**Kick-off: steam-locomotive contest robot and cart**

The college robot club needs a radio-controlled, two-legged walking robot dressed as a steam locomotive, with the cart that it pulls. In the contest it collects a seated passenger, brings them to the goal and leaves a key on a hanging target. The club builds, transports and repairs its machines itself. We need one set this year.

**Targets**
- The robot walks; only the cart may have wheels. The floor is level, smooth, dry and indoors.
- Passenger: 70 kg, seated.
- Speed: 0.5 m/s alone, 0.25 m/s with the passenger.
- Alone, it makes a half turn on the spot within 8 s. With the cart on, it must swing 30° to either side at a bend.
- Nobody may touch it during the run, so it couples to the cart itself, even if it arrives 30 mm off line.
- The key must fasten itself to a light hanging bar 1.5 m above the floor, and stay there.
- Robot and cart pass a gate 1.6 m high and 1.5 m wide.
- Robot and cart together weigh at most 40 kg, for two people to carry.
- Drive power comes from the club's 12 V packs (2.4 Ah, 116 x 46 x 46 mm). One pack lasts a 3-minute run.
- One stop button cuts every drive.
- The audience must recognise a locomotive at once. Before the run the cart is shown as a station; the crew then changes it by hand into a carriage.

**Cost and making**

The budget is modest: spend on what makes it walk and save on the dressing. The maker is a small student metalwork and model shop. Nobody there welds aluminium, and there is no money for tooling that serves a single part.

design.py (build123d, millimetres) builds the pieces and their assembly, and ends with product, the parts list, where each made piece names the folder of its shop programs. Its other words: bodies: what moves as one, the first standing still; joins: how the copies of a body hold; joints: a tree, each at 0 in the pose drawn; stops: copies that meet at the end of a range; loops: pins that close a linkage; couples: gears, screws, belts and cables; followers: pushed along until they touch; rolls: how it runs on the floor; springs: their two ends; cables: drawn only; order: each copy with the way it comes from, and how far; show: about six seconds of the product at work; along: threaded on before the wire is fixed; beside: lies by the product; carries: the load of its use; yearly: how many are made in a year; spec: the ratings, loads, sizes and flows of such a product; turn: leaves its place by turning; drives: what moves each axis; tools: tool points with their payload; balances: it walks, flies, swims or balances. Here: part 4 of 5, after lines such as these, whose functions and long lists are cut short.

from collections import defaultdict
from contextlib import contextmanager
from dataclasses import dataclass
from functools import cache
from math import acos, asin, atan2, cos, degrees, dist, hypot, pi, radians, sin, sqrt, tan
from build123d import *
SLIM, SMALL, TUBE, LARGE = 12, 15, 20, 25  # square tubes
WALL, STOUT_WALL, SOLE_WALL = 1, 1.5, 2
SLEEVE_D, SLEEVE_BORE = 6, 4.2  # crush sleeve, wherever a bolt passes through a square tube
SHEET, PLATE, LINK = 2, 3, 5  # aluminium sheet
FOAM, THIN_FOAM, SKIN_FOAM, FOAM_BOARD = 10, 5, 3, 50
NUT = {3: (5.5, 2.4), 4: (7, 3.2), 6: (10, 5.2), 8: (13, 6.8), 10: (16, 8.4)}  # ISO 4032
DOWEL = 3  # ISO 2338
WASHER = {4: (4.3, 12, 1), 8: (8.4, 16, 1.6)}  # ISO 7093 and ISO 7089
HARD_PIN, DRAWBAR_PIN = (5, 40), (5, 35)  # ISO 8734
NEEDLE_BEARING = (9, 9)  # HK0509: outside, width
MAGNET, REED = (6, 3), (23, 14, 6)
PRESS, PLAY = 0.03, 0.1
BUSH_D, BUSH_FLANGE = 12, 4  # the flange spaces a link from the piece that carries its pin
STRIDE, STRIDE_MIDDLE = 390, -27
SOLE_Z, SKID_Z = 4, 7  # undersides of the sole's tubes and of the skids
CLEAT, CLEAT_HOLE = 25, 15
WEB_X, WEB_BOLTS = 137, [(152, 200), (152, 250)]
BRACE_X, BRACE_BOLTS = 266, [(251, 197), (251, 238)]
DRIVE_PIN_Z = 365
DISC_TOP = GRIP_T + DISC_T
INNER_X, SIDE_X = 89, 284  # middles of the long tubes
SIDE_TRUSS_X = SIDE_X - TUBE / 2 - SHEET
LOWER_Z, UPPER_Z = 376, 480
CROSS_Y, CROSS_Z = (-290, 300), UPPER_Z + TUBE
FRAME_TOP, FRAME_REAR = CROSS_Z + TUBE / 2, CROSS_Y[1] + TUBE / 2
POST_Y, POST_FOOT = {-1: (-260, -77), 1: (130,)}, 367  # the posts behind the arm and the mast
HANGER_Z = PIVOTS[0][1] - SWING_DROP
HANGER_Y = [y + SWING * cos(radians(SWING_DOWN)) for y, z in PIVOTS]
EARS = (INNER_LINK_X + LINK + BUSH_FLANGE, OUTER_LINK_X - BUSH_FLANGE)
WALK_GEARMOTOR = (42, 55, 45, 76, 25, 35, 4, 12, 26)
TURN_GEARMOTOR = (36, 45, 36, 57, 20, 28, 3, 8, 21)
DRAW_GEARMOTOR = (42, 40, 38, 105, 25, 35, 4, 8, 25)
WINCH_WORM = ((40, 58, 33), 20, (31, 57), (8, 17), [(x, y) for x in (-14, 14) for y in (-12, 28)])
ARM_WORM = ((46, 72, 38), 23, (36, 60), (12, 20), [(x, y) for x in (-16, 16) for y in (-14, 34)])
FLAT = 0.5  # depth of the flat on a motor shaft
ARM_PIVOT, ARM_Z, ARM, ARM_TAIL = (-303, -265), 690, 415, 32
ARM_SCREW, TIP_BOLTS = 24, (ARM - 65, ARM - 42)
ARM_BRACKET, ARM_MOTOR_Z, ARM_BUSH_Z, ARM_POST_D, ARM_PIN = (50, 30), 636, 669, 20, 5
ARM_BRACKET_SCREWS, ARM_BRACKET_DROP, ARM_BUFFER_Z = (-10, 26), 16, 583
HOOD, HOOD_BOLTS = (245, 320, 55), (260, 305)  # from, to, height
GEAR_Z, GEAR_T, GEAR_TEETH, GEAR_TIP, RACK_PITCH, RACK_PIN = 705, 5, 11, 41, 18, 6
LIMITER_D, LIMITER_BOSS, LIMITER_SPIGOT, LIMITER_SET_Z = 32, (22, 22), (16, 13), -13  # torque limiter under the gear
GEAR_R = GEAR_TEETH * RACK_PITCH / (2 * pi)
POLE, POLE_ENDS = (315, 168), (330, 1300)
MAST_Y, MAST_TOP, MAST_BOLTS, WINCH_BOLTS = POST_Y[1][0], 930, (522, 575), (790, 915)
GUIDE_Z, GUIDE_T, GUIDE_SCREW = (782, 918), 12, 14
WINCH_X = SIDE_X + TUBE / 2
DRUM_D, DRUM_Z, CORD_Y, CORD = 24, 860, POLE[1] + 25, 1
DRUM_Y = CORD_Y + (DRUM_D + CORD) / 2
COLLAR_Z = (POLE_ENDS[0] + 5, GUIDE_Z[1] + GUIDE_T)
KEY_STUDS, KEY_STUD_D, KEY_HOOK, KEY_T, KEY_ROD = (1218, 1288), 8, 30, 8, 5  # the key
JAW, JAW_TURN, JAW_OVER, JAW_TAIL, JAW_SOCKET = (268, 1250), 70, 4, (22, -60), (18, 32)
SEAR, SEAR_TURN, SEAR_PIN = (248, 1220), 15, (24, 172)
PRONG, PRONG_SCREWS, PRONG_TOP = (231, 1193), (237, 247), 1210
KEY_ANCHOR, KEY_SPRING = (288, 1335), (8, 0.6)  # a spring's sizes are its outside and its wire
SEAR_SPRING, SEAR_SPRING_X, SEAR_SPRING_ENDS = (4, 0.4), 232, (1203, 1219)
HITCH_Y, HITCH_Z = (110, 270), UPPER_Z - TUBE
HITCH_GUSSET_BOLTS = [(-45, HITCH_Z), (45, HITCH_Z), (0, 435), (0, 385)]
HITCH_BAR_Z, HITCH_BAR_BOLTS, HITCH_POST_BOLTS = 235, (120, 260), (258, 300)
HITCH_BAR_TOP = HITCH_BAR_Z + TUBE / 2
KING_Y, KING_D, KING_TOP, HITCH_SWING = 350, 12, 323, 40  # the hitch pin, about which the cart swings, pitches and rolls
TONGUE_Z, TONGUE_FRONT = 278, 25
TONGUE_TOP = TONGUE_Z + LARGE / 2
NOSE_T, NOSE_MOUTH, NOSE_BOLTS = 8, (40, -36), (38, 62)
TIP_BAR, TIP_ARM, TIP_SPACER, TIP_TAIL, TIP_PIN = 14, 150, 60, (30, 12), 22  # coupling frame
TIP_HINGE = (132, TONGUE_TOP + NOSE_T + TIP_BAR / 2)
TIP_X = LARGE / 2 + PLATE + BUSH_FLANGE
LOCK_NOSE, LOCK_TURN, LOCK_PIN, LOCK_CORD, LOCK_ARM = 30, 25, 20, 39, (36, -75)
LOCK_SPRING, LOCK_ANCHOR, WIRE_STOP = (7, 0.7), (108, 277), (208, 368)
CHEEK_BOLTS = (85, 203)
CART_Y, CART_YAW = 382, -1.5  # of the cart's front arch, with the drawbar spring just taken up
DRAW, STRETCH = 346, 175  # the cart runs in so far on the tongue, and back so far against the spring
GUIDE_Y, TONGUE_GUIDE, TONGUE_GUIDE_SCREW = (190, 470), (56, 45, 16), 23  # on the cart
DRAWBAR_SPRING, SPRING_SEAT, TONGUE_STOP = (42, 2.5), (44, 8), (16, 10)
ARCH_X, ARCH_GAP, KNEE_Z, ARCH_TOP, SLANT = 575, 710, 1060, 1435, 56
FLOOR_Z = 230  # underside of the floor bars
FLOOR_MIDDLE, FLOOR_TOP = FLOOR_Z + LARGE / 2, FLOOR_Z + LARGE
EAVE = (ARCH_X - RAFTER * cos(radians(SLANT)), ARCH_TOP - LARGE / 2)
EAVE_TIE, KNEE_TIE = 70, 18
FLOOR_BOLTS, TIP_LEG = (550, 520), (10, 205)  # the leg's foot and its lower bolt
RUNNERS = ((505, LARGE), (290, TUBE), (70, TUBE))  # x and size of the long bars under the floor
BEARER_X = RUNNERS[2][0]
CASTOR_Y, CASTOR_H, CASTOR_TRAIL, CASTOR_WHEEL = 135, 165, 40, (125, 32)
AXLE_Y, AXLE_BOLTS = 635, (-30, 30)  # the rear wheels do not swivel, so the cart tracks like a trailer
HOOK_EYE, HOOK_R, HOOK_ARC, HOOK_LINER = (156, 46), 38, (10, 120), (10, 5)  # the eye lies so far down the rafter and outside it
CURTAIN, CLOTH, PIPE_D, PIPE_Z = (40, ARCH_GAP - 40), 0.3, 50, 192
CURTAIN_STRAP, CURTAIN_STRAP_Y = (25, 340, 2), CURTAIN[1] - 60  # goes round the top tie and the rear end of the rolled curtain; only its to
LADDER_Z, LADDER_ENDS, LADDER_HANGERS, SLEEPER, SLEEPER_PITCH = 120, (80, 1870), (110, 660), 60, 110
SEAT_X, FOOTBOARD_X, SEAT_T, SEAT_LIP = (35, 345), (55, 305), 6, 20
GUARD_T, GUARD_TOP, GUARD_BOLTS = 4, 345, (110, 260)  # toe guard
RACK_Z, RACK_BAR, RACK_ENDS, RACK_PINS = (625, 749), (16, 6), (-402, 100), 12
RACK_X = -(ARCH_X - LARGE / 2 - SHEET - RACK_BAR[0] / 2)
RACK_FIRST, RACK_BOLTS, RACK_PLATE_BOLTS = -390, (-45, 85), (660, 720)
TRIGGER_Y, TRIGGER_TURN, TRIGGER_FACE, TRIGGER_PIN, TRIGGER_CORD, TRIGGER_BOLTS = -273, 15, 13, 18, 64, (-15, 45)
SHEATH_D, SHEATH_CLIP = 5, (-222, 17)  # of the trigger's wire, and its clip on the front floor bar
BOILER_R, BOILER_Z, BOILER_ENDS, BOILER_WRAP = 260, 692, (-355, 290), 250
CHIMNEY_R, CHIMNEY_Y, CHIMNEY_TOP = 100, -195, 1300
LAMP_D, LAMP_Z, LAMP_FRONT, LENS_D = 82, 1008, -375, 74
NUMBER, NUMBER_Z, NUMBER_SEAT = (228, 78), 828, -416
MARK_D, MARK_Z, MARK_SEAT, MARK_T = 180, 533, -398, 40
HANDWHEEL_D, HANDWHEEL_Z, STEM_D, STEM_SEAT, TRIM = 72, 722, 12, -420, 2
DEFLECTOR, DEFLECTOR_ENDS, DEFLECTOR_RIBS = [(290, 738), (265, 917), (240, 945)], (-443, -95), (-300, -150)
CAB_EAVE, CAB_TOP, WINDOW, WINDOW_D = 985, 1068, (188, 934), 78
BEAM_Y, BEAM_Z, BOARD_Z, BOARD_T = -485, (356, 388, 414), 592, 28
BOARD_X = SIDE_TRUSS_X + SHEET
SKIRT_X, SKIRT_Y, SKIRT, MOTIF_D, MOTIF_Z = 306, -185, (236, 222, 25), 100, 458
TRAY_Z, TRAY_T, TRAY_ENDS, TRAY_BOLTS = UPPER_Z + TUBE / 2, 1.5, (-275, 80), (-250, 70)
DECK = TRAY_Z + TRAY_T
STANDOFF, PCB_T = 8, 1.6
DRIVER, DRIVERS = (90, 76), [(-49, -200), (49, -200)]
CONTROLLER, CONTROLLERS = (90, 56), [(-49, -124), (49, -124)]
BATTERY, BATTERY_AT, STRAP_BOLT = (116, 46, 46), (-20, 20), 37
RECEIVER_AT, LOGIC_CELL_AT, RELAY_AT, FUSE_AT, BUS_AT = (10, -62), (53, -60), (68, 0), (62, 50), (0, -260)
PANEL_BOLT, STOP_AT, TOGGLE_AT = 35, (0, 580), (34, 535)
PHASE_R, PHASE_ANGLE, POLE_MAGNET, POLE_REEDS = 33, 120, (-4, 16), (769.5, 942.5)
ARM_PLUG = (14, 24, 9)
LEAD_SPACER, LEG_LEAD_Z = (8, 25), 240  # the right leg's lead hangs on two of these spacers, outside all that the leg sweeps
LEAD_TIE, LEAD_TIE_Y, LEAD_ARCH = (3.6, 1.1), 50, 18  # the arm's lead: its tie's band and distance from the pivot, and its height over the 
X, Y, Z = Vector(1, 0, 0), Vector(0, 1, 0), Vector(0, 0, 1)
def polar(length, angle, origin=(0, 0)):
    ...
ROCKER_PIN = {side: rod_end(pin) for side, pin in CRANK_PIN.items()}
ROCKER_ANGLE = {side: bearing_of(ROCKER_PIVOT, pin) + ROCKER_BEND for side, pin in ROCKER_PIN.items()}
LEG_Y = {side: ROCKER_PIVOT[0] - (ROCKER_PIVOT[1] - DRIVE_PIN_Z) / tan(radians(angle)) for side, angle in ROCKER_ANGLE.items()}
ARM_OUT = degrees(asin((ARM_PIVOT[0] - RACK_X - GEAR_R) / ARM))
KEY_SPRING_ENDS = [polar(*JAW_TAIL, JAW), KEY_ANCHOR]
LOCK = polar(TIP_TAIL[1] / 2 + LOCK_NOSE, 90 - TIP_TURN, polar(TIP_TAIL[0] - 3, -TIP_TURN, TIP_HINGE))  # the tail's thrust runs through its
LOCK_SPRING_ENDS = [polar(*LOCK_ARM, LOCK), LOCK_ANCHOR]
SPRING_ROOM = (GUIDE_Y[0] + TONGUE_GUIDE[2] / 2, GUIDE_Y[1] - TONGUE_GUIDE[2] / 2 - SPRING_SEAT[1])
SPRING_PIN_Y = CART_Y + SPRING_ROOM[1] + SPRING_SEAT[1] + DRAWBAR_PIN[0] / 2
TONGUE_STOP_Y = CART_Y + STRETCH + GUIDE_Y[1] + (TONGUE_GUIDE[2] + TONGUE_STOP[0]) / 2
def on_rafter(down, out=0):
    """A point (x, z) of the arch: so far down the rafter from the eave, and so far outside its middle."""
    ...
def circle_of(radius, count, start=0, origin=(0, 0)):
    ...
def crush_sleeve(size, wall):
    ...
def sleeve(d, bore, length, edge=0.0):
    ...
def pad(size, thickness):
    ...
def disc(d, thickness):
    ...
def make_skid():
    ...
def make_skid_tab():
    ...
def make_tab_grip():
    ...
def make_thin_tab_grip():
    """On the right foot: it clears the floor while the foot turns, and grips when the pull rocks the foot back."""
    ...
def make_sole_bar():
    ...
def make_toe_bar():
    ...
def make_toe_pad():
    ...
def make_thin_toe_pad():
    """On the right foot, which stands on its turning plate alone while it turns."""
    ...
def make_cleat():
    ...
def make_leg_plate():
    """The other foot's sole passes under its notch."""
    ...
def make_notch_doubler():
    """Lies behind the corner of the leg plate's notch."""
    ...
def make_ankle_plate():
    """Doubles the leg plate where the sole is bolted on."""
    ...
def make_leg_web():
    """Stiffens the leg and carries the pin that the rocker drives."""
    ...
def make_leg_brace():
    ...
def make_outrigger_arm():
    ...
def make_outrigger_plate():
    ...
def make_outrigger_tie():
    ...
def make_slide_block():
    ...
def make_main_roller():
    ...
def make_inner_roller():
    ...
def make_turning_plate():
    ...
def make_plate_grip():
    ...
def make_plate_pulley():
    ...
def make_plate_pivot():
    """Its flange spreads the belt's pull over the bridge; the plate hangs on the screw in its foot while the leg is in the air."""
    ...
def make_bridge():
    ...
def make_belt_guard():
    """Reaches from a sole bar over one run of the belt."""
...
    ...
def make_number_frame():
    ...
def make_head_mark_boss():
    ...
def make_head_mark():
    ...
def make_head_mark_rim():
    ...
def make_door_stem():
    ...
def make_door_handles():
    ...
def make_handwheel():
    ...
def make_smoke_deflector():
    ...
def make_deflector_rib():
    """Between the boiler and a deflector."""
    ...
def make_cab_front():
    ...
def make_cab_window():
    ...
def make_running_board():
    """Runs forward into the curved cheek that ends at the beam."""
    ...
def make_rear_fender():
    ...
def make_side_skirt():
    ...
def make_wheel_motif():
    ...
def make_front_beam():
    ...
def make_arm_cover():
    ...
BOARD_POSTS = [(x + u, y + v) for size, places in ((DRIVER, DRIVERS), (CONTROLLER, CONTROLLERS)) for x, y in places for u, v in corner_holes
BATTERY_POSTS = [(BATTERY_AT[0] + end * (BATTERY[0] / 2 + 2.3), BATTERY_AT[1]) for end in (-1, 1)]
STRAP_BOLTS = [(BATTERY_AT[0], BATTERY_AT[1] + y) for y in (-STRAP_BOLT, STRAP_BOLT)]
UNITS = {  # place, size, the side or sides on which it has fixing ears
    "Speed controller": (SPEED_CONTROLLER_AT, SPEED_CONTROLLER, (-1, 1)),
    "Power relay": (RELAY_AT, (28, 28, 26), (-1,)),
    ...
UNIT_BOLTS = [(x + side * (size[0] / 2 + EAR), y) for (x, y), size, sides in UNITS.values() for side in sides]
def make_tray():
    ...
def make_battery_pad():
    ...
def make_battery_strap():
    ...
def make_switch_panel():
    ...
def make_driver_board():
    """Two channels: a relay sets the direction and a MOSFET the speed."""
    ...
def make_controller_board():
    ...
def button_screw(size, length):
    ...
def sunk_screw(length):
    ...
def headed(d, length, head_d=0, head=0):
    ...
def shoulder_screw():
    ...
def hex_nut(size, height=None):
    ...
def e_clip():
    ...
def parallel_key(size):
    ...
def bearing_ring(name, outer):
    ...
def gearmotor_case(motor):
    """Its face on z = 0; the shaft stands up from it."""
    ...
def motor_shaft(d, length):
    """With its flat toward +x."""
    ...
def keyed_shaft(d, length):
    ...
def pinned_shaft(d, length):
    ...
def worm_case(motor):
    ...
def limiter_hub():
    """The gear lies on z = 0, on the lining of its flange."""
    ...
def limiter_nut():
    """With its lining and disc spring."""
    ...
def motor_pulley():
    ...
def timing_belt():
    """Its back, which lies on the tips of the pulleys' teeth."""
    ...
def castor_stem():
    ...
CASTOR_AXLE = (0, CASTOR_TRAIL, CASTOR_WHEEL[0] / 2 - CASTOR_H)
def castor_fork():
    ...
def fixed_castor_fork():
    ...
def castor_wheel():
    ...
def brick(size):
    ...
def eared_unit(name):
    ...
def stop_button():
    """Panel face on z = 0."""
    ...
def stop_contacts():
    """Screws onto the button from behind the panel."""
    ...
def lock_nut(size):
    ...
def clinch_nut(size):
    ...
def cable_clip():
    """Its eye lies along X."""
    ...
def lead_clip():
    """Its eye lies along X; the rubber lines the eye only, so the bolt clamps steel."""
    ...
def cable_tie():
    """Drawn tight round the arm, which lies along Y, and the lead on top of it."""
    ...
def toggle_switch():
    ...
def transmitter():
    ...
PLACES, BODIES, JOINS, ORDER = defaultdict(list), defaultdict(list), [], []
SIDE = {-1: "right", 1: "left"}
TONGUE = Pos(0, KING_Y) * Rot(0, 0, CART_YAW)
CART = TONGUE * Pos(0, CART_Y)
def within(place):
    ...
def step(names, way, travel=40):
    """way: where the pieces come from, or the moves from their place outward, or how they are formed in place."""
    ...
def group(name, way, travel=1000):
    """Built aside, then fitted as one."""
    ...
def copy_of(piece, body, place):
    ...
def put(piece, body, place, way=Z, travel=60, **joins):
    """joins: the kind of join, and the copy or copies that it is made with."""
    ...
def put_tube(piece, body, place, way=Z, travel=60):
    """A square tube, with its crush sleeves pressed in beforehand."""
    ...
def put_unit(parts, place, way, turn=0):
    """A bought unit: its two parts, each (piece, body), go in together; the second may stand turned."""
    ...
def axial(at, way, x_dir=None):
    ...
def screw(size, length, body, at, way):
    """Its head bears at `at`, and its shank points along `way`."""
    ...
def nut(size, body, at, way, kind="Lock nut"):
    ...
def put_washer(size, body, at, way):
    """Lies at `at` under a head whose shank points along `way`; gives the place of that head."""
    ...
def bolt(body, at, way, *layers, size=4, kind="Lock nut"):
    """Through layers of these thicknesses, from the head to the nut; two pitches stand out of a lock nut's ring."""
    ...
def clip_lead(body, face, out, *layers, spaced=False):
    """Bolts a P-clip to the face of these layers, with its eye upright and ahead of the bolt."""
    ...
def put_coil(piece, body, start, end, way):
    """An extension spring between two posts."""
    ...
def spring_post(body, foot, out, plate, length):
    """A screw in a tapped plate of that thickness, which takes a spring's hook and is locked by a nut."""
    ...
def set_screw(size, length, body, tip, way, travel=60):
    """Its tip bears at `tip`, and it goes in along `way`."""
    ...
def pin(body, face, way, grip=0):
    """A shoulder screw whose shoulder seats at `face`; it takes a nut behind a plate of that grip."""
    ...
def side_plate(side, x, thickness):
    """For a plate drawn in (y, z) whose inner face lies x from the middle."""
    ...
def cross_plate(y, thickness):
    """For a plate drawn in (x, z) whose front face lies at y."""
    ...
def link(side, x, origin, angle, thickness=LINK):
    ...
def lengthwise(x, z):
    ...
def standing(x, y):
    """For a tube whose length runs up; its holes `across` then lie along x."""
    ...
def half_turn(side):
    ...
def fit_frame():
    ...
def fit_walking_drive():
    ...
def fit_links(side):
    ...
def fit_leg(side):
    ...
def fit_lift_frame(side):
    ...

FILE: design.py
def hang_leg(side):
    name, out = SIDE[side], side * X
    drive_pin = (LEG_Y[side], DRIVE_PIN_Z)
    put("Pin bush", f"{name} leg", axial((side * (WEB_X - BUSH_FLANGE), *drive_pin), -out), out)
    with group(f"{name} leg", [-70 * Z, 700 * out]):
        fit_leg(side)
        fit_lift_frame(side)
    for y in HANGER_Y:
        pin(f"{name} lift frame", (side * EARS[0], y, HANGER_Z), out)
        pin(f"{name} lift frame", (side * EARS[1], y, HANGER_Z), -out)
    pin(f"{name} leg", (side * WEB_X, *drive_pin), out, SHEET)


HITCH_REED = (TUBE / 2, HITCH_BAR_END - REED[0] / 2, HITCH_BAR_Z)


def fit_hitch():
    with group("hitch", -Z):
        hitch_bar = put_tube("Hitch bar", "frame", lengthwise(0, HITCH_BAR_Z))
        put("Hitch pin", "frame", Pos(0, KING_Y, KING_FOOT))
        screw(6, 12, "frame", (0, KING_Y, HITCH_BAR_TOP - TUBE), Z)
        put("Reed switch", "frame", axial(HITCH_REED, X, Y), X, glue=hitch_bar)
        for y in HITCH_Y:
            put_tube("Hitch post", "frame", standing(0, y))
            put_tube("Hitch tube", "frame", Pos(0, y, HITCH_Z))
            put("Hitch gusset", "frame", cross_plate(y - TUBE / 2 - STOUT_WALL, STOUT_WALL), -Y)
            for x, z in HITCH_GUSSET_BOLTS:
                bolt("frame", (x, y - TUBE / 2 - STOUT_WALL, z), Y, STOUT_WALL, TUBE)
        for side in SIDE:
            put("Hitch plate", "frame", side_plate(side, TUBE / 2, STOUT_WALL), side * X)
        for at in HITCH_PLATE_AT:
            bolt("frame", (TUBE / 2 + STOUT_WALL, *at), -X, STOUT_WALL, TUBE, STOUT_WALL)
    for side in SIDE:
        for y in HITCH_Y:
            bolt("frame", (side * INNER_X, y, HITCH_Z - TUBE / 2), Z, TUBE, TUBE)


def fit_arm():
    put("Arm buffer", "frame", axial((-BOARD_X, ARM_PIVOT[1] + ARM, ARM_BUFFER_Z), -X, Y), -X, glue="Side truss-1")
    put("Arm motor bracket", "frame", Pos(*ARM_PIVOT, ARM_MOTOR_Z), -X)
    for y in POST_Y[-1]:
        bolt("frame", (-BOARD_X - PLATE, y, ARM_STAY_BOLT), X, PLATE, SHEET, SMALL, kind="Nut")  # a lock nut would touch the boiler
    for at in ARM_BRACKET_AT[::2]:
        bolt("frame", (-BOARD_X - PLATE, *at), X, PLATE, SHEET)
    with within(Pos(*ARM_PIVOT)):
        put_unit([("Arm motor", "frame"), ("Arm motor shaft", "arm")], Pos(0, 0, ARM_MOTOR_Z), -Z, 180)
        for at in ARM_WORM[4]:
            screw(4, 10, "frame", (*at, ARM_MOTOR_Z + PLATE), -Z)
        with group("arm bearing", Z):
            bracket = put("Arm bush bracket", "frame", Pos(0, 0, ARM_BUSH_Z))
            put("Arm bush", "frame", axial((0, 0, ARM_BUSH_Z + PLATE), -Z), press=bracket)
    front, rear = ARM_BRACKET_AT[1::2]
    clip_lead("frame", (-SIDE_TRUSS_X, *front), X, SHEET, PLATE)
    bolt("frame", (-SIDE_TRUSS_X, *rear), -X, SHEET, PLATE)
    with within(Pos(*ARM_PIVOT)):
        post = put("Arm post", "arm", Pos(0, 0, ARM_POST[0]))
        put("Dowel 5x20", "arm", axial((-ARM_POST_D / 2, 0, ARM_PIN_Z), X), -X, press=post)
        plate_z = ARM_Z - TUBE / 2 - PLATE
        with group("coupling arm", Z):
            put("Arm tip plate", "arm", Pos(0, ARM, plate_z))
            put_unit([("Draw motor", "arm"), ("Draw motor shaft", "gear")], Pos(0, ARM, plate_z), -Z, GEAR_START)
            for at in circle_of(DRAW_GEARMOTOR[5] / 2, 4, 45, (0, ARM)):
                screw(4, 10, "arm", (*at, plate_z + PLATE), -Z)
            arm = put_tube("Arm", "arm", lengthwise(0, ARM_Z))
            put("Motor plug", "arm", Pos(0, sum(HOOD_BOLTS) / 2, ARM_Z + TUBE / 2), glue=arm)
            for y in TIP_BOLTS:
                bolt("arm", (0, y, ARM_Z + TUBE / 2), -Z, TUBE, PLATE)
            with within(Pos(0, ARM, GEAR_Z) * Rot(0, 0, GEAR_START)):
                put("Limiter hub", "gear", Location())
                set_screw(5, 6, "gear", (DRAW_GEARMOTOR[7] / 2 - FLAT, 0, LIMITER_SET_Z), -X)
                put("Draw gear", "gear", Location())
                put("Limiter nut", "gear", Pos(0, 0, GEAR_T))
            put("Arm hood", "arm", Pos(0, 0, ARM_Z))
            for y in HOOD_BOLTS:
                bolt("arm", (-TUBE / 2 - STOUT_WALL, y, ARM_Z), X, STOUT_WALL, TUBE, STOUT_WALL)
        for y in (-ARM_SCREW, ARM_SCREW):
            screw(4, 25, "arm", (0, y, ARM_Z + TUBE / 2), -Z)


KEY_FACE = POLE[1] + SMALL / 2 + PLATE
KEY_LEVERS = KEY_FACE + WASHER[8][2]
KEY_SPRING_Y, KEY_MIDDLE = KEY_LEVERS + KEY_T + NUT[3][1] + KEY_SPRING[0] / 2 + 1, KEY_LEVERS + KEY_T / 2
KEY_LIFT = Vector(-sin(radians(KEY_HOOK)), 0, cos(radians(KEY_HOOK)))


def fit_key():
    put("Key plate", "key", cross_plate(KEY_FACE - PLATE, PLATE))
    for piece, body, at, stop in (("Key hub", "jaw", JAW, JAW_TAIL), ("Key sear", "sear", SEAR, SEAR_PIN)):
        put("Washer M8", "key", axial((at[0], KEY_FACE, at[1]), Y), Y)
        lever = put(piece, body, cross_plate(KEY_LEVERS, KEY_T) * Pos(*at), Y)
        pin("key", (at[0], KEY_FACE, at[1]), -Y, PLATE)
        x, z = polar(*stop, at)
        if body == "jaw":
            spring_post(body, (x, KEY_FACE - PLATE, z), Y, PLATE + WASHER[8][2] + KEY_T, 25)
            put("Key rod", body, axial((JAW[0], KEY_MIDDLE, JAW[1] + JAW_SOCKET[0]), -Y, Z), glue=lever)
        else:
            screw(3, 12, body, (x, KEY_LEVERS + KEY_T, z), -Y)
    with group("prong", -Z, 30):
        block = put("Prong block", "key", cross_plate(KEY_FACE, 10) * Pos(*PRONG))
        put("Sear spring", "key", Pos(SEAR_SPRING_X, KEY_MIDDLE, SEAR_SPRING_ENDS[0]))
        put("Key rod", "key", axial((PRONG[0], KEY_FACE + 5, PRONG[1]), Y, -X), -X, glue=block)
    for x in PRONG_SCREWS:
        bolt("key", (x, KEY_FACE + 10, PRONG[1]), -Y, 10, PLATE, size=3)
    spring_post("key", (KEY_ANCHOR[0], KEY_FACE - PLATE, KEY_ANCHOR[1]), Y, PLATE, 25)
    put_coil("Key spring", "key", *((x, KEY_SPRING_Y, z) for x, z in KEY_SPRING_ENDS), X)


def fit_pole():
    put_tube("Mast", "frame", standing(SIDE_X, MAST_Y), X)
    for z in MAST_BOLTS:
        bolt("frame", (SIDE_X + TUBE / 2, MAST_Y, z), -X, TUBE, SHEET, SMALL)
    with group("key pole", X):
        plate = put("Winch plate", "frame", side_plate(1, WINCH_X, PLATE))
        for z in POLE_REEDS:
            put("Reed switch", "frame", axial((WINCH_X + PLATE, POLE[1] + POLE_MAGNET[1], z), X, Z), X, glue=plate)
        for z in GUIDE_Z:
            put("Pole guide", "frame", Pos(*POLE, z), X)
        for at in GUIDE_SCREWS:
            screw(4, 12, "frame", (WINCH_X, *at), X)
        put_unit([("Winch motor", "frame"), ("Winch motor shaft", "drum")], winch := axial((WINCH_X, DRUM_Y, DRUM_Z), X, -Y), -X)
        for at in WINCH_SCREWS:
            screw(4, 10, "frame", (WINCH_X + PLATE, *at), -X)
        with within(winch * Pos(0, 0, DRUM_X - WINCH_X)):
            put("Drum", "drum", Location())
            set_screw(4, 10, "drum", (WINCH_WORM[3][0] / 2 - FLAT, 0, 4.5), -X)
        put_tube("Pole", "pole", standing(*POLE) * Rot(90, 0, 0))
        for z, way in zip(COLLAR_Z, (-Z, Z)):
            collar = put("Pole collar", "pole", Pos(*POLE, z), way)
            put("Magnet", "pole", Pos(*POLE, z + (GUIDE_T - MAGNET[1]) * (way == Z)) * Pos(*POLE_MAGNET), way, press=collar)
            set_screw(4, 10, "pole", (POLE[0], POLE[1] - SMALL / 2 + 1.5, z + GUIDE_T / 2), Y)
    for z in WINCH_BOLTS:
        bolt("frame", (WINCH_X + PLATE, MAST_Y, z), -X, PLATE, TUBE)
    for z in KEY_STUDS:
        neck = Vector(POLE[0], POLE[1] + SMALL / 2 + KEY_STUD_NECK, z)
        put("Key stud", "pole", axial(neck, -Y), Y)
        bolt("pole", neck + SHEET * Y, -Y, SHEET, KEY_STUD_NECK, SMALL)


def fit_electrics():
    with group("tray", [150 * Z, -700 * Y]):
        tray = put("Tray", "frame", Pos(0, 0, TRAY_Z))
        for at in BOARD_POSTS + BATTERY_POSTS:
            put("Standoff", "frame", Pos(*at, TRAY_Z), -Z, press=tray)
        for size, places in ((3, UNIT_BOLTS), (4, STRAP_BOLTS)):
            for at in places:
                put(f"Clinch nut M{size}", "frame", axial((*at, TRAY_Z), -Z), -Z, press=tray)
        for piece, places in (("Driver board", DRIVERS), ("Controller board", CONTROLLERS)):
            for at in places:
                put(piece, "frame", Pos(*at, TRAY_Z + STANDOFF))
        for at in BOARD_POSTS:
            screw(3, 6, "frame", (*at, TRAY_Z + STANDOFF + PCB_T), -Z)
        for piece, (at, _, _) in UNITS.items():
            put(piece, "frame", Pos(*at, DECK))
        for at in UNIT_BOLTS:
            screw(3, 6, "frame", (*at, DECK + 2), -Z)
        put("Receiver", "frame", Pos(*RECEIVER_AT, DECK), glue=tray)
        put("Battery pad", "frame", Pos(*BATTERY_AT, DECK), glue=tray)
        put("Drive battery", "frame", Pos(*BATTERY_AT, DECK + SHEET))
        put("Battery strap", "frame", Pos(*BATTERY_AT, DECK))
        for at in STRAP_BOLTS:
            screw(4, 6, "frame", (*at, DECK + STOUT_WALL), -Z)
    for side in SIDE:
        for y in TRAY_BOLTS:
            bolt("frame", (side * INNER_X, y, DECK), -Z, TRAY_T, TUBE)
    put("Switch panel", "frame", cross_plate(FRAME_REAR, SHEET), Y)
    for side in SIDE:
        bolt("frame", (side * PANEL_BOLT, FRAME_REAR + SHEET, CROSS_Z), -Y, SHEET, TUBE)
    put("Stop button", "frame", button := axial((STOP_AT[0], FRAME_REAR + SHEET, STOP_AT[1]), Y), Y)
    put("Stop contacts", "frame", button, -Y, 20)
    put("Logic switch", "frame", switch := axial((TOGGLE_AT[0], FRAME_REAR + SHEET, TOGGLE_AT[1]), Y), -Y, 20)
    put("Switch nut", "frame", switch, Y)


def fit_leads():
    """The holds at the ends of the two leads that flex; the arm's has its clip under a bolt of the bush bracket."""
    clip_lead("frame", (-SIDE_X - TUBE / 2, STRIDE_MIDDLE, LOWER_Z), -X, TUBE, SHEET, spaced=True)
    clip_lead("right leg", (-BRACE_X, LEG_Y[-1], LEG_LEAD_Z), -X, SHEET, spaced=True)
    put("Cable tie", "arm", Pos(ARM_PIVOT[0], ARM_PIVOT[1] + LEAD_TIE_Y, ARM_Z), "tied", tie="Arm-1")

def fit_shell():
    """Hook-and-loop tape, stuck to both faces, holds its sections on the frame."""
    facing = lambda y, z: axial((0, y, z), -Y, X)
    with group("boiler", Z):
        boiler = put("Boiler", "frame", Pos(0, 0, BOILER_Z))
        former = put("Boiler former", "frame", Pos(0, 0, BOILER_Z) * cross_plate(CROSS_Y[0] - FOAM, FOAM), -Y, glue=boiler)
        cab = put("Cab front", "frame", cross_plate(BOILER_ENDS[1], SKIN_FOAM), Y, glue=boiler)
        dome = put("Dome", "frame", facing(DOME_BASE, BOILER_Z), -Y, glue=boiler)
        chimney = put("Chimney", "frame", Pos(0, CHIMNEY_Y, BOILER_Z), glue=boiler)
        put("Chimney cap", "frame", Pos(0, CHIMNEY_Y, CHIMNEY_TOP - 3 * FOAM), glue=chimney)
        lamp = put("Lamp", "frame", facing(LAMP_FRONT, LAMP_Z), -Y, glue=chimney)
        put("Lamp lens", "frame", facing(LAMP_FRONT + PLATE + 2, LAMP_Z), -Y, glue=lamp)
        for y, z, stack in ((NUMBER_SEAT, NUMBER_Z, (("Number plate", 8), ("Number frame", TRIM))),
                            (STEM_SEAT, HANDWHEEL_Z, (("Door stem", 15), ("Door handles", TRIM), ("Handwheel", PLATE))),
                            (MARK_SEAT, MARK_Z, (("Head mark boss", MARK_T), ("Head mark", SHEET), ("Head mark rim", TRIM)))):
            under = dome
            for piece, thickness in stack:
                under, y = put(piece, "frame", facing(y, z), -Y, glue=under), y - thickness
        for side in SIDE:
            put("Cab window", "frame", Pos(side * WINDOW[0], 0) * facing(BOILER_ENDS[1] + SHEET + 0.5, WINDOW[1]), Y, glue=cab)
            ribs = [put("Deflector rib", "frame", Pos(0, y) * half_turn(side) * cross_plate(-FOAM / 2, FOAM), side * X, glue=boiler) for y in DEFLECTOR_RIBS]
            put("Smoke deflector", "frame", Pos(0, sum(DEFLECTOR_ENDS) / 2) * half_turn(side), side * X, glue=ribs)
    JOINS.extend([[former, "Front cross tube-1", "glue"], [cab, "Rear cross tube-1", "glue"]])
    boards = []
    for side, truss in zip(SIDE, ("Side truss-1", "Side truss-2")):
        out = side * X
        boards.append(put("Running board", "frame", side_plate(side, BOARD_X, FOAM_BOARD), out, glue=truss))
        put("Rear fender", "frame", side_plate(side, BOARD_X, FOAM_BOARD), out, glue=truss)
        skirt = put("Side skirt", "frame", axial((side * SKIRT_X, SKIRT_Y, BOARD_Z - BOARD_T), out, side * Y), out, glue=boards[-1])
        put("Wheel motif", "frame", axial((side * (SKIRT_X + SKIRT[2]), SKIRT_Y, MOTIF_Z), out), out, glue=skirt)
    put("Arm cover", "frame", side_plate(-1, BOARD_X + FOAM_BOARD, THIN_FOAM), -X, glue=boards[0])
    put("Front beam", "frame", cross_plate(BEAM_Y - FOAM, FOAM), -Y, glue=[*boards, "Beam stay-1", "Beam stay-2"])


def fit_arch(y, end):
    """end: -1 for the front arch, whose gussets face forward, 1 for the rear one."""
    face = y + end * LARGE / 2
    across = lambda side, at, thickness=STOUT_WALL: Vector(side * at[0], face + end * thickness, at[1])
    plate = lambda side, middle, thickness=STOUT_WALL: Pos(0, middle) * half_turn(side) * cross_plate(-thickness / 2, thickness)
    put_tube("Floor bar" if end < 0 else "Rear floor bar", "cart", Pos(0, y, FLOOR_MIDDLE))
    for side in SIDE:
        with within(Pos(0, y) * half_turn(side)):
            put_tube("Rack upright" if (side, end) == (-1, -1) else "Upright", "cart", standing(ARCH_X, 0), X)
        put("Foot gusset", "cart", plate(side, face + end * STOUT_WALL / 2), end * Y)
        put_tube("Tip leg", "cart", standing(side * FLOOR_BOLTS[0], face + end * (STOUT_WALL + SMALL / 2)), end * Y)
        for at in FOOT_BOLT_AT:
            leg = [SMALL] * (at[0] == FLOOR_BOLTS[0])
            bolt("cart", across(side, at) + end * sum(leg) * Y, -end * Y, *leg, STOUT_WALL, LARGE)
        bolt("cart", across(side, (FLOOR_BOLTS[0], TIP_LEG[1])) + end * SMALL * Y, -end * Y, SMALL, STOUT_WALL)
        with within(Pos(0, y) * half_turn(side)):
            put_tube("Rafter", "cart", Plane((EAVE[0], 0, EAVE[1]), x_dir=(cos(radians(SLANT)), 0, -sin(radians(SLANT))), z_dir=-Y).location)
        put("Knee strap", "cart", plate(side, face + end * WALL / 2, WALL), end * Y)
        for at in KNEE_BOLT_AT:
            bolt("cart", across(side, at, WALL), -end * Y, WALL, LARGE)
    put_tube("Arch top", "cart", axial((0, y, EAVE[1]), -Y, X), -end * Y)
    for side in SIDE:
        put("Eave gusset", "cart", plate(side, face + end * WALL / 2, WALL), end * Y)
        if end < 0:
            hook = put("Curtain hook", "cart", plate(side, y + (LARGE + STOUT_WALL) / 2), Y)
            put("Hook liner", "cart", plate(side, y + (LARGE - HOOK_LINER[1]) / 2, HOOK_LINER[1]), -Y, glue=hook)
        for at in TOP_BOLT_AT + EAVE_BOLT_AT:
            bolt("cart", across(side, at, WALL), -end * Y, WALL, LARGE, *[STOUT_WALL] * (end < 0 and at in EAVE_BOLT_AT))


def fit_wheels(side):
    """A swivel castor in front and a fixed one behind."""
    name, place = f"{SIDE[side]} castor", Pos(side * ARCH_X, CASTOR_Y, CASTOR_H)
    with group(name, -Z):
        step([copy_of("Castor stem", "cart", place), copy_of("Castor fork", name, place), copy_of("Castor wheel", f"{name} wheel", place * axial(CASTOR_AXLE, X))], -Z)
        put("Castor spacer", "cart", place)
    nut(10, "cart", (side * ARCH_X, CASTOR_Y, FLOOR_Z), Z)
    with within(Pos(side * ARCH_X, AXLE_Y, CASTOR_H)):
        for y in AXLE_BOLTS:
            put("Wheel spacer", "cart", Pos(0, y), -Z)
        step([copy_of("Fixed castor fork", "cart", Location()), copy_of("Fixed castor wheel", f"{SIDE[side]} rear wheel", axial((0, 0, CASTOR_AXLE[2]), X))], -Z)
        for y in AXLE_BOLTS:
            bolt("cart", (0, y, FLOOR_Z - CASTOR_H), -Z, FLOOR_Z - CASTOR_H, 2.5, size=6)


def fit_floor():
    """Seat and footboard share the bolts of the long bars under them."""
    for y in GUIDE_Y:
        put_tube("Seat bearer", "cart", Pos(0, y, FLOOR_MIDDLE))
    for piece in ("Footboard", "Seat"):
        put(piece, "cart", Pos(0, 0, FLOOR_TOP))
    for y in (0, *GUIDE_Y, ARCH_GAP):
        for x, size in ((side * x, size) for x, size in RUNNERS for side in SIDE):
            if x in SEAT_BOLTS:
                bolt("cart", put_washer(4, "cart", (x, y, FLOOR_TOP + SEAT_T), -Z), -Z, WASHER[4][2], SEAT_T, LARGE, size)
            elif y not in GUIDE_Y or x == -BEARER_X:
                bolt("cart", (x, y, FLOOR_TOP), -Z, LARGE, size)
    face = CART_ENDS[0] - GUARD_T
    put("Toe guard", "cart", cross_plate(face, GUARD_T), -Y)
    for x in GUARD_BOLTS:
        bolt("cart", put_washer(4, "cart", (x, face, FLOOR_MIDDLE), Y), Y, WASHER[4][2], GUARD_T, LARGE)


def fit_ladder():
    top, face = LADDER_Z + TUBE / 2, BEARER_X + TUBE / 2
    lay_rail = lambda side, **joins: put("Ladder rail", "cart", axial((side * face, sum(LADDER_ENDS) / 2, top), -side * Y, -side * X), side * X, **joins)
    with group("ladder", -Z):
        first = lay_rail(-1)
        places = range(LADDER_HANGERS[0] + 55, LADDER_ENDS[1] - 20, SLEEPER_PITCH)
        lay_rail(1, glue=[put("Sleeper", "cart", Pos(0, y, top - WALL - SKIN_FOAM), -Z, glue=first) for y in places])
        for side in SIDE:
            for y in LADDER_HANGERS:
                put("Ladder hanger", "cart", side_plate(side, face, SHEET) * Pos(y, 0), side * X)
                bolt("cart", (side * (face + SHEET), y, LADDER_Z), -side * X, SHEET, WALL)
    for side in SIDE:
        for y in LADDER_HANGERS:
            bolt("cart", (side * (face + SHEET), y, FLOOR_Z - TUBE / 2), -side * X, SHEET, TUBE)


def fit_cart():
    arches = (0, ARCH_GAP)
    with group("front arch", Z):
        fit_arch(0, -1)
    for side in SIDE:
        for piece, (x, size) in zip(("Outer runner", "Runner", "Bearer"), RUNNERS):
            put_tube(piece, "cart", lengthwise(side * x, FLOOR_Z - size / 2), -Z)
        put_tube("Sill", "cart", lengthwise(side * ARCH_X, SILL_Z), -Z)
    with group("rear arch", Z):
        fit_arch(ARCH_GAP, 1)
    fit_floor()
    fit_ladder()
    for side in SIDE:
        out = side * X
        for y, end in zip(arches, (1, -1)):
            for face, way in ((-1, end * Y), (1, out)):
                put("Sill gusset", "cart", axial((side * (ARCH_X + face * (LARGE + STOUT_WALL) / 2) - end * STOUT_WALL / 2, y, 0), end * X, end * Y), way)
            for along, z in SILL_BOLT_AT:
                bolt("cart", (side * (ARCH_X + LARGE / 2 + STOUT_WALL), y + end * along, z), -out, STOUT_WALL, LARGE, STOUT_WALL)
        fit_wheels(side)
        ties = []
        slope = Vector(side * sin(radians(SLANT)), 0, cos(radians(SLANT)))
        for (x, z), normal in ((on_rafter(EAVE_TIE), slope), ((ARCH_X, KNEE_Z - KNEE_TIE), out)):
            middle = Vector(side * x, 0, z) + normal * (LARGE + SLIM) / 2
            ties.append(put_tube("Arch tie", "cart", axial(middle, normal, Y), Y, 750))
            for y in arches:
                bolt("cart", middle + normal * SLIM / 2 + y * Y, -normal, SLIM, LARGE)
        with within(Pos(0, ARCH_GAP / 2) * half_turn(side) * Pos(0, -ARCH_GAP / 2)):
            with group(f"{SIDE[side]} curtain", X):
                curtain = put("Curtain", "cart", Location())
                put("Curtain pipe", "cart", axial((PIPE_X, CURTAIN[0] - 3, PIPE_Z), Y), Y, glue=curtain)
        JOINS.append([curtain, ties[0], "glue"])  # it only lies on the knee tie, so that it can be rolled up
        x, z = on_rafter(EAVE_TIE + (CURTAIN_STRAP[1] - SLIM) / 2, CLOTH_OUT + CLOTH / 2)
        put("Curtain strap", "cart", axial((side * x, CURTAIN_STRAP_Y, z), slope, Y), slope, glue=curtain)


TRIGGER_TOP = RACK_Z[0] - BUSH_FLANGE


def fit_rack():
    """The cart's row of pins and its trigger."""
    back = RACK_X - RACK_BAR[0] / 2
    put("Rack plate", "cart", side_plate(1, back - SHEET, SHEET), X)
    put("Cleat", "cart", axial((-ARCH_X - LARGE / 2, -CLEAT_HOLE, RACK_PLATE_BOLTS[0]), Z, Y), -X)  # stop for the sheath of the trigger's wire
    for z, cleat in zip(RACK_PLATE_BOLTS, ([SHEET], [])):
        bolt("cart", (back, 0, z), -X, SHEET, LARGE, *cleat)
    put("Cable clip", "cart", Pos(SHEATH_CLIP[0], 0, FLOOR_TOP))
    put("Tapping screw", "cart", Pos(SHEATH_CLIP[0], 0, FLOOR_TOP + 1.2))
    put("Magnet", "cart", axial((HITCH_REED[0] + REED[2] / 2, CART_ENDS[0], HITCH_REED[2]), -Y), -Y, glue="Floor bar-1")
    with group("pin rack", X, 300):
        put("Lower rack bar", "cart", Pos(RACK_X, 0, RACK_Z[0]))
        for y in RACK_PIN_Y:
            put("Rack pin", "cart", Pos(RACK_X, y, RACK_Z[0] + RACK_BAR[1]))
            put("Countersunk screw M3x12", "cart", axial((RACK_X, y, RACK_Z[0]), -Z), -Z)
        put("Upper rack bar", "cart", Pos(RACK_X, 0, RACK_Z[1]))
        for y in RACK_PIN_Y:
            screw(3, 12, "cart", (RACK_X, y, RACK_Z[1] + RACK_BAR[1]), -Z)
        with within(Pos(RACK_X, TRIGGER_Y)):
            with group("trigger", -Z):
                lever = put("Trigger lever", "trigger", Pos(0, 0, TRIGGER_TOP - LINK))
                put("Pin bush", "trigger", axial((0, 0, TRIGGER_TOP), -Z), press=lever)
                for x in TRIGGER_BOLTS:
                    put("Cleat", "trigger", axial((x, STOUT_WALL - TRIGGER_FACE, TRIGGER_TOP - LINK), -X, Y), -Z)
                    screw(4, 6, "trigger", (x, TRIGGER_SCREW_Y, TRIGGER_TOP - LINK - SHEET), Z)
                put("Trigger plate", "trigger", Pos(0, 0, TRIGGER_TOP - LINK), -Y)
                for x in TRIGGER_BOLTS:
                    bolt("trigger", (x, -TRIGGER_FACE, TRIGGER_TOP - LINK - CLEAT_HOLE), Y, STOUT_WALL, SHEET)
            pin("cart", (0, 0, RACK_Z[0]), Z)
            screw(4, 16, "cart", (0, TRIGGER_PIN, RACK_Z[0] + RACK_BAR[1]), -Z)
    for y in RACK_BOLTS:
        for z in RACK_Z:
            bolt("cart", (back + RACK_BAR[0], y, z + RACK_BAR[1] / 2), -X, RACK_BAR[0], SHEET, size=3)


LOCK_SPRING_X = -TIP_X - LINK - NUT[3][1] - LOCK_SPRING[0] / 2 - 1


def fit_cheek(side):
    """With its bar of the coupling frame; the right one has the lock as well."""
    out, face = side * X, side * (LARGE / 2 + PLATE)
    put("Coupling cheek", "tongue", side_plate(side, LARGE / 2, PLATE))
    levers = [("Coupling bar", "coupling frame", TIP_HINGE, 180, TIP_PIN)] + [("Frame lock", "lock", LOCK, 0, LOCK_PIN)] * (side < 0)
    for piece, body, at, angle, stop in levers:
        with group(f"{SIDE[side]} {piece.lower()}", out, 20):
            lever = put(piece, body, link(side, TIP_X, at, angle))
            put("Pin bush", body, axial((side * TIP_X, *at), out), -out, press=lever)
            screw(4, 12, body, (side * (TIP_X + LINK), *polar(stop, angle, at)), -out)
        pin("tongue", (face, *at), -out, PLATE)
    if side < 0:
        spring_post("lock", (-TIP_X, *LOCK_SPRING_ENDS[0]), out, LINK, 20)
        spring_post("tongue", (-LARGE / 2, *LOCK_ANCHOR), out, PLATE, 25)
        put_coil("Lock spring", "tongue", *((LOCK_SPRING_X, *at) for at in LOCK_SPRING_ENDS), -Z)
        put("Cleat", "tongue", axial((face, WIRE_STOP[0], WIRE_STOP[1] - CLEAT_HOLE), -Y, Z), out)  # stop for the sheath of the trigger's wire
        bolt("tongue", (face - SHEET, *WIRE_STOP), X, SHEET, PLATE)


def fit_tongue():
    """The guides and the spring are threaded on it, and it is laid on the cart."""
    guide = lambda y: axial((0, CART_Y + y, TONGUE_Z), -Y, X)
    with group("tongue", Z):
        tongue = put_tube("Tongue", "tongue", lengthwise(0, TONGUE_Z))
        put("Tongue nose", "tongue", Pos(0, 0, TONGUE_TOP))
        for y in NOSE_BOLTS:
            bolt("tongue", (0, y, TONGUE_TOP - LARGE), Z, LARGE, NOSE_T)
        for side in SIDE:
            with group(f"{SIDE[side]} cheek", side * X, 60):
                fit_cheek(side)
            for at in ((TIP_HINGE[0] - along, TIP_HINGE[1]) for along in (TIP_SPACER, TIP_ARM)):
                if side < 0:
                    put("Coupling rod", "coupling frame", axial((-TIP_X, *at), X))
                screw(5, 16, "coupling frame", (side * (TIP_X + LINK), *at), -side * X)
        for y in CHEEK_BOLTS:
            bolt("tongue", (-LARGE / 2 - PLATE, y, TONGUE_Z), X, PLATE, LARGE, PLATE)
        put("Tongue guide", "cart", guide(GUIDE_Y[0]), Y, 600)
        put("Drawbar spring", "cart", axial((0, CART_Y + SPRING_ROOM[0], TONGUE_Z), Y), Y, 600)
        put("Spring seat", "spring seat", axial((0, CART_Y + SPRING_ROOM[1], TONGUE_Z), Y, X), Y, 300)
        put("Drawbar pin", "tongue", axial((-DRAWBAR_PIN[1] / 2, SPRING_PIN_Y, TONGUE_Z), X), X, press=tongue)
        put("Tongue guide", "cart", guide(GUIDE_Y[1]), Y, 300)
        for side in SIDE:
            put("Tongue stop", "tongue", axial((side * LARGE / 2, TONGUE_STOP_Y, TONGUE_Z), side * X), side * X)
        bolt("tongue", (LARGE / 2 + TONGUE_STOP[1], TONGUE_STOP_Y, TONGUE_Z), -X, TONGUE_STOP[1], LARGE, TONGUE_STOP[1])
    for y in GUIDE_Y:
        for x in (-TONGUE_GUIDE_SCREW, TONGUE_GUIDE_SCREW):
            screw(4, 35, "cart", (x, CART_Y + y, FLOOR_Z), Z)


GEAR_TURNS = degrees(DRAW / GEAR_R)
GEAR_END_Y = ARM_PIVOT[1] + ARM * cos(radians(ARM_OUT))
GEAR_START = (180 + degrees((GEAR_END_Y - (KING_Y + CART_Y - DRAW + RACK_FIRST)) / GEAR_R) - GEAR_TURNS - ARM_OUT) % (360 / GEAR_TEETH)

fit_frame()
for side in SIDE:
    fit_links(side)
fit_walking_drive()
fit_hitch()
for side in (1, -1):
    hang_leg(side)
fit_arm()
fit_pole()
fit_electrics()
fit_leads()
fit_shell()
with group("key", KEY_LIFT, 40):
    fit_key()
with group("cart", [45 * Z, 1000 * Y]):
    with within(CART):
        fit_cart()
        fit_rack()
    with within(TONGUE):
        fit_tongue()
put("Transmitter", "frame", Pos(706, 232) * Rot(0, 0, 35))


def copies(piece, shape):
    return [place * shape for place in PLACES[piece]]


if __name__ == "__main__":
    assembly = Compound(children=[
        *copies("Rear cross tube", make_rear_cross_tube()),  # Rear cross tube
        *copies("Inner tube", make_inner_tube()),  # Inner tube
        *copies("Upper tube", make_upper_tube()),  # Upper tube
        *copies("Centre truss", make_centre_truss()),  # Centre truss
        *copies("Side truss", make_side_truss()),  # Side truss
        *copies("Lower tube", make_lower_tube()),  # Lower tube
        *copies("Truss post", make_truss_post()),  # Truss post
        *copies("Arm stay", make_arm_stay()),  # Arm stay
        *copies("Bulkhead", make_bulkhead()),  # Bulkhead
        *copies("Front cross tube", make_front_cross_tube()),  # Front cross tube
        *copies("Yoke bar", make_yoke_bar()),  # Yoke bar
        *copies("Swing link", make_swing_link()),  # Swing link
        *copies("Rod bush", make_rod_bush()),  # Rod bush
        *copies("Pin bush", make_pin_bush()),  # Pin bush
        *copies("Pivot rod", make_pivot_rod()),  # Pivot rod
        *copies("Follower link", make_follower_link()),  # Follower link
        *copies("Beam stay", make_beam_stay()),  # Beam stay
        *copies("Bearing housing", make_bearing_housing()),  # Bearing housing
        *copies("Gear wheel", make_gear_wheel()),  # Gear wheel
        *copies("Main shaft", make_main_shaft()),  # Main shaft
        *copies("Motor plate", make_motor_plate()),  # Motor plate
        *copies("Pinion", make_pinion()),  # Pinion
        *copies("Motor post", make_motor_post()),  # Motor post
        *copies("Axle spacer", make_axle_spacer()),  # Axle spacer
        *copies("Rocker axle", make_rocker_axle()),  # Rocker axle
        *copies("Truss web", make_truss_web()),  # Truss web
        *copies("Shaft spacer", make_shaft_spacer()),  # Shaft spacer
        *copies("Crank", make_crank()),  # Crank
        *copies("Cam", make_cam()),  # Cam
        *copies("Rocker", make_rocker()),  # Rocker
        *copies("Rocker hub", make_rocker_hub()),  # Rocker hub
        *copies("Connecting rod", make_connecting_rod()),  # Connecting rod
        *copies("Hitch plate", make_hitch_plate()),  # Hitch plate
        *copies("Hitch bar", make_hitch_bar()),  # Hitch bar
        *copies("Hitch post", make_hitch_post()),  # Hitch post
        *copies("Hitch tube", make_hitch_tube()),  # Hitch tube
        *copies("Hitch gusset", make_hitch_gusset()),  # Hitch gusset
        *copies("Tongue guide", make_tongue_guide()),  # Tongue guide
        *copies("Leg web", make_leg_web()),  # Leg web
        *copies("Leg plate", make_leg_plate()),  # Leg plate
        *copies("Leg brace", make_leg_brace()),  # Leg brace
        *copies("Outrigger arm", make_outrigger_arm()),  # Outrigger arm
        *copies("Outrigger plate", make_outrigger_plate()),  # Outrigger plate
        *copies("Slide block", make_slide_block()),  # Slide block
        *copies("Main roller", make_main_roller()),  # Main roller
        *copies("Inner roller", make_inner_roller()),  # Inner roller
        *copies("Outrigger tie", make_outrigger_tie()),  # Outrigger tie
        *copies("Sole bar", make_sole_bar()),  # Sole bar
        *copies("Ankle plate", make_ankle_plate()),  # Ankle plate
        *copies("Notch doubler", make_notch_doubler()),  # Notch doubler
        *copies("Cleat", make_cleat()),  # Cleat
        *copies("Toe bar", make_toe_bar()),  # Toe bar
        *copies("Toe pad", make_toe_pad()),  # Toe pad
        *copies("Skid", make_skid()),  # Skid
        *copies("Skid tab", make_skid_tab()),  # Skid tab
        *copies("Tab grip", make_tab_grip()),  # Tab grip
        *copies("Thin tab grip", make_thin_tab_grip()),  # Thin tab grip
        *copies("Main rail", make_main_rail()),  # Main rail
        *copies("Inner rail", make_inner_rail()),  # Inner rail
        *copies("Cross head", make_cross_head()),  # Cross head
        *copies("Lift tube", make_lift_tube()),  # Lift tube
        *copies("Lift end plate", make_lift_end_plate()),  # Lift end plate
        *copies("Thin toe pad", make_thin_toe_pad()),  # Thin toe pad
        *copies("Plate pulley", make_plate_pulley()),  # Plate pulley
        *copies("Plate pivot", make_plate_pivot()),  # Plate pivot
        *copies("Turning plate", make_turning_plate()),  # Turning plate
        *copies("Plate grip", make_plate_grip()),  # Plate grip
        *copies("Turn motor bracket", make_turn_motor_bracket()),  # Turn motor bracket
        *copies("Bridge", make_bridge()),  # Bridge
        *copies("Belt guard", make_belt_guard()),  # Belt guard
        *copies("Arm motor bracket", make_arm_motor_bracket()),  # Arm motor bracket
        *copies("Arm bush bracket", make_arm_bush_bracket()),  # Arm bush bracket
        *copies("Arm bush", make_arm_bush()),  # Arm bush
        *copies("Arm post", make_arm_post()),  # Arm post
        *copies("Arm tip plate", make_arm_tip_plate()),  # Arm tip plate
        *copies("Arm", make_arm()),  # Arm
        *copies("Draw gear", make_draw_gear()),  # Draw gear
        *copies("Arm hood", make_arm_hood()),  # Arm hood
        *copies("Arm buffer", make_arm_buffer()),  # Arm buffer
        *copies("Mast", make_mast()),  # Mast
        *copies("Winch plate", make_winch_plate()),  # Winch plate
        *copies("Pole guide", make_pole_guide()),  # Pole guide
        *copies("Drum", make_drum()),  # Drum
        *copies("Pole", make_pole()),  # Pole
        *copies("Pole collar", make_pole_collar()),  # Pole collar
        *copies("Key plate", make_key_plate()),  # Key plate
        *copies("Key hub", make_key_hub()),  # Key hub
        *copies("Key rod", make_key_rod()),  # Key rod
        *copies("Key sear", make_key_sear()),  # Key sear
        *copies("Prong block", make_prong_block()),  # Prong block
        *copies("Key spring", make_key_spring()),  # Key spring
        *copies("Sear spring", make_sear_spring()),  # Sear spring
        *copies("Key stud", make_key_stud()),  # Key stud
        *copies("Tray", make_tray()),  # Tray
        *copies("Driver board", make_driver_board()),  # Driver board
        *copies("Controller board", make_controller_board()),  # Controller board
        *copies("Battery pad", make_battery_pad()),  # Battery pad
        *copies("Battery strap", make_battery_strap()),  # Battery strap
        *copies("Switch panel", make_switch_panel()),  # Switch panel
        *copies("Boiler", make_boiler()),  # Boiler
        *copies("Boiler former", make_boiler_former()),  # Boiler former
        *copies("Cab front", make_cab_front()),  # Cab front
        *copies("Dome", make_dome()),  # Dome
        *copies("Chimney", make_chimney()),  # Chimney
        *copies("Chimney cap", make_chimney_cap()),  # Chimney cap
        *copies("Lamp", make_lamp()),  # Lamp
        *copies("Lamp lens", make_lamp_lens()),  # Lamp lens
        *copies("Number plate", make_number_plate()),  # Number plate
        *copies("Number frame", make_number_frame()),  # Number frame
        *copies("Door stem", make_door_stem()),  # Door stem
        *copies("Door handles", make_door_handles()),  # Door handles
        *copies("Handwheel", make_handwheel()),  # Handwheel
        *copies("Head mark boss", make_head_mark_boss()),  # Head mark boss
        *copies("Head mark", make_head_mark()),  # Head mark
        *copies("Head mark rim", make_head_mark_rim()),  # Head mark rim
        *copies("Cab window", make_cab_window()),  # Cab window
        *copies("Deflector rib", make_deflector_rib()),  # Deflector rib
        *copies("Smoke deflector", make_smoke_deflector()),  # Smoke deflector
        *copies("Running board", make_running_board()),  # Running board
        *copies("Rear fender", make_rear_fender()),  # Rear fender
        *copies("Side skirt", make_side_skirt()),  # Side skirt
        *copies("Wheel motif", make_wheel_motif()),  # Wheel motif
        *copies("Arm cover", make_arm_cover()),  # Arm cover
        *copies("Front beam", make_front_beam()),  # Front beam
        *copies("Floor bar", make_floor_bar()),  # Floor bar
        *copies("Rear floor bar", make_rear_floor_bar()),  # Rear floor bar
        *copies("Rack upright", make_rack_upright()),  # Rack upright
        *copies("Foot gusset", make_foot_gusset()),  # Foot gusset
        *copies("Tip leg", make_tip_leg()),  # Tip leg
        *copies("Rafter", make_rafter()),  # Rafter
        *copies("Knee strap", make_knee_strap()),  # Knee strap
        *copies("Upright", make_upright()),  # Upright
        *copies("Arch top", make_arch_top()),  # Arch top
        *copies("Eave gusset", make_eave_gusset()),  # Eave gusset
        *copies("Curtain hook", make_curtain_hook()),  # Curtain hook
        *copies("Hook liner", make_hook_liner()),  # Hook liner
        *copies("Outer runner", make_outer_runner()),  # Outer runner
        *copies("Runner", make_runner()),  # Runner
        *copies("Bearer", make_bearer()),  # Bearer
        *copies("Sill", make_sill()),  # Sill
        *copies("Sill gusset", make_sill_gusset()),  # Sill gusset
        *copies("Castor spacer", make_castor_spacer()),  # Castor spacer
        *copies("Wheel spacer", make_wheel_spacer()),  # Wheel spacer
        *copies("Arch tie", make_arch_tie()),  # Arch tie
        *copies("Curtain", make_curtain()),  # Curtain
        *copies("Curtain pipe", make_curtain_pipe()),  # Curtain pipe

        *copies("Seat bearer", make_seat_bearer()),  # Seat bearer
        *copies("Seat", make_seat()),  # Seat
        *copies("Footboard", make_footboard()),  # Footboard
        *copies("Toe guard", make_toe_guard()),  # Toe guard
        *copies("Ladder rail", make_ladder_rail()),  # Ladder rail
        *copies("Sleeper", make_sleeper()),  # Sleeper
        *copies("Ladder hanger", make_ladder_hanger()),  # Ladder hanger
        *copies("Tongue stop", make_tongue_stop()),  # Tongue stop
        *copies("Rack plate", make_rack_plate()),  # Rack plate
        *copies("Lower rack bar", make_lower_rack_bar()),  # Lower rack bar
        *copies("Rack pin", make_rack_pin()),  # Rack pin
        *copies("Upper rack bar", make_upper_rack_bar()),  # Upper rack bar
        *copies("Trigger lever", make_trigger_lever()),  # Trigger lever
        *copies("Trigger plate", make_trigger_plate()),  # Trigger plate
        *copies("Coupling bar", make_coupling_bar()),  # Coupling bar
        *copies("Coupling rod", make_coupling_rod()),  # Coupling rod
        *copies("Coupling cheek", make_coupling_cheek()),  # Coupling cheek
        *copies("Frame lock", make_frame_lock()),  # Frame lock
        *copies("Tongue", make_tongue()),  # Tongue
        *copies("Tongue nose", make_tongue_nose()),  # Tongue nose
        *copies("Drawbar spring", make_drawbar_spring()),  # Drawbar spring
        *copies("Spring seat", make_spring_seat()),  # Spring seat
        *copies("Lock spring", make_lock_spring()),  # Lock spring
        *copies("Hitch pin", make_hitch_pin()),  # Hitch pin
        *copies("Crush sleeve 20", crush_sleeve(TUBE, WALL)),  # Crush sleeve 20
        *copies("Crush sleeve 20x1.5", crush_sleeve(TUBE, STOUT_WALL)),  # Crush sleeve 20x1.5
        *copies("Lock nut M4", lock_nut(4)),  # Lock nut M4
        *copies("Crush sleeve 15", crush_sleeve(SMALL, WALL)),  # Crush sleeve 15
        *copies("Crush sleeve 15x1.5", crush_sleeve(SMALL, STOUT_WALL)),  # Crush sleeve 15x1.5
        *copies("Crush sleeve 15x2", crush_sleeve(SMALL, SOLE_WALL)),  # Crush sleeve 15x2
        *copies("Main bearing outer ring", bearing_ring("6001", outer=True)),  # Main bearing outer ring
        *copies("Main bearing inner ring", bearing_ring("6001", outer=False)),  # Main bearing inner ring
        *copies("Reed switch", brick(REED)),  # Reed switch
        *copies("Magnet", disc(*MAGNET)),  # Magnet
        *copies("Key 5x5", parallel_key(5)),  # Key 5x5
        *copies("Walking motor", gearmotor_case(WALK_GEARMOTOR)),  # Walking motor
        *copies("Walking motor shaft", keyed_shaft(*WALK_GEARMOTOR[7:])),  # Walking motor shaft
        *copies("Key 4x4", parallel_key(4)),  # Key 4x4
        *copies("Lock nut M3", lock_nut(3)),  # Lock nut M3
        *copies("Shoulder screw", shoulder_screw()),  # Shoulder screw
        *copies("E-clip", e_clip()),  # E-clip
        *copies("Lock nut M6", lock_nut(6)),  # Lock nut M6
        *copies("Glide tape", pad((240, SMALL), SOLE_Z - DISC_TOP - PLAY)),  # Glide tape
        *copies("Plate bearing outer ring", bearing_ring("688", outer=True)),  # Plate bearing outer ring
        *copies("Plate bearing inner ring", bearing_ring("688", outer=False)),  # Plate bearing inner ring
        *copies("Turning motor", gearmotor_case(TURN_GEARMOTOR)),  # Turning motor
        *copies("Turning motor shaft", motor_shaft(*TURN_GEARMOTOR[7:])),  # Turning motor shaft
        *copies("Motor pulley", motor_pulley()),  # Motor pulley
        *copies("Timing belt", timing_belt()),  # Timing belt
        *copies("Tapping screw", headed(2.9, 6.5, 5.6, 2.4)),  # Tapping screw
        *copies("Cable clip", cable_clip()),  # Cable clip
        *copies("Lead clip", lead_clip()),  # Lead clip
        *copies("Lead spacer", sleeve(LEAD_SPACER[0], SLEEVE_BORE, LEAD_SPACER[1])),  # Lead spacer
        *copies("Cable tie", cable_tie()),  # Cable tie
        *copies("Curtain strap", pad(CURTAIN_STRAP[:2], CURTAIN_STRAP[2])),  # Curtain strap
        *copies("Arm motor", worm_case(ARM_WORM)),  # Arm motor
        *copies("Arm motor shaft", pinned_shaft(*ARM_WORM[3])),  # Arm motor shaft
        *copies("Dowel 3x12", disc(DOWEL, 12)),  # Dowel 3x12
        *copies("Dowel 5x20", disc(ARM_PIN, ARM_POST_D)),  # Dowel 5x20
        *copies("Hardened pin", disc(*HARD_PIN)),  # Hardened pin
        *copies("Drawbar pin", disc(*DRAWBAR_PIN)),  # Drawbar pin
        *copies("Needle bearing", sleeve(NEEDLE_BEARING[0], HARD_PIN[0] + 0.04, NEEDLE_BEARING[1])),  # Needle bearing
        *copies("Draw motor", gearmotor_case(DRAW_GEARMOTOR)),  # Draw motor
        *copies("Draw motor shaft", motor_shaft(*DRAW_GEARMOTOR[7:])),  # Draw motor shaft
        *copies("Limiter hub", limiter_hub()),  # Limiter hub
        *copies("Limiter nut", limiter_nut()),  # Limiter nut
        *copies("Motor plug", brick(ARM_PLUG)),  # Motor plug
        *copies("Winch motor", worm_case(WINCH_WORM)),  # Winch motor
        *copies("Winch motor shaft", motor_shaft(*WINCH_WORM[3])),  # Winch motor shaft
        *copies("Standoff", sleeve(4.2, 3, STANDOFF)),  # Standoff
        *copies("Clinch nut M3", clinch_nut(3)),  # Clinch nut M3
        *copies("Clinch nut M4", clinch_nut(4)),  # Clinch nut M4
        *copies("Speed controller", eared_unit("Speed controller")),  # Speed controller
        *copies("Power relay", eared_unit("Power relay")),  # Power relay
        *copies("Fuse holder", eared_unit("Fuse holder")),  # Fuse holder
        *copies("Logic cell holder", eared_unit("Logic cell holder")),  # Logic cell holder
        *copies("Terminal block", eared_unit("Terminal block")),  # Terminal block
        *copies("Receiver", brick((26, 44, 14))),  # Receiver
        *copies("Drive battery", brick(BATTERY)),  # Drive battery
        *copies("Stop button", stop_button()),  # Stop button
        *copies("Stop contacts", stop_contacts()),  # Stop contacts
        *copies("Logic switch", toggle_switch()),  # Logic switch
        *copies("Switch nut", hex_nut(6, 3.2)),  # Switch nut
        *copies("Crush sleeve 25", crush_sleeve(LARGE, WALL)),  # Crush sleeve 25
        *copies("Crush sleeve 12", crush_sleeve(SLIM, WALL)),  # Crush sleeve 12
        *copies("Crush sleeve 25x1.5", crush_sleeve(LARGE, STOUT_WALL)),  # Crush sleeve 25x1.5
        *copies("Crush sleeve 25x2", crush_sleeve(LARGE, SOLE_WALL)),  # Crush sleeve 25x2
        *copies("Castor stem", castor_stem()),  # Castor stem
        *copies("Castor fork", castor_fork()),  # Castor fork
        *copies("Castor wheel", castor_wheel()),  # Castor wheel
        *copies("Fixed castor fork", fixed_castor_fork()),  # Fixed castor fork
        *copies("Fixed castor wheel", castor_wheel()),  # Fixed castor wheel
        *copies("Lock nut M10", lock_nut(10)),  # Lock nut M10
        *copies("Transmitter", transmitter()),  # Transmitter
        *copies("Cap screw M4x50", headed(4, 50, 7, 4)),  # Cap screw M4x50
        *copies("Cap screw M4x55", headed(4, 55, 7, 4)),  # Cap screw M4x55
        *copies("Cap screw M4x60", headed(4, 60, 7, 4)),  # Cap screw M4x60
        *copies("Cap screw M6x80", headed(6, 80, 10, 6)),  # Cap screw M6x80
        *copies("Countersunk screw M3x10", sunk_screw(10)),  # Countersunk screw M3x10
        *copies("Countersunk screw M3x12", sunk_screw(12)),  # Countersunk screw M3x12
        *copies("Nut M3", hex_nut(3)),  # Nut M3
        *copies("Nut M4", hex_nut(4)),  # Nut M4
        *copies("Nut M6", hex_nut(6)),  # Nut M6
        *copies("Screw M3x6", button_screw(3, 6)),  # Screw M3x6
        *copies("Screw M3x8", button_screw(3, 8)),  # Screw M3x8
        *copies("Screw M3x12", button_screw(3, 12)),  # Screw M3x12
        *copies("Screw M3x16", button_screw(3, 16)),  # Screw M3x16
        *copies("Screw M3x20", button_screw(3, 20)),  # Screw M3x20
        *copies("Screw M3x25", button_screw(3, 25)),  # Screw M3x25
        *copies("Screw M4x6", button_screw(4, 6)),  # Screw M4x6
        *copies("Screw M4x10", button_screw(4, 10)),  # Screw M4x10
        *copies("Screw M4x12", button_screw(4, 12)),  # Screw M4x12
        *copies("Screw M4x16", button_screw(4, 16)),  # Screw M4x16
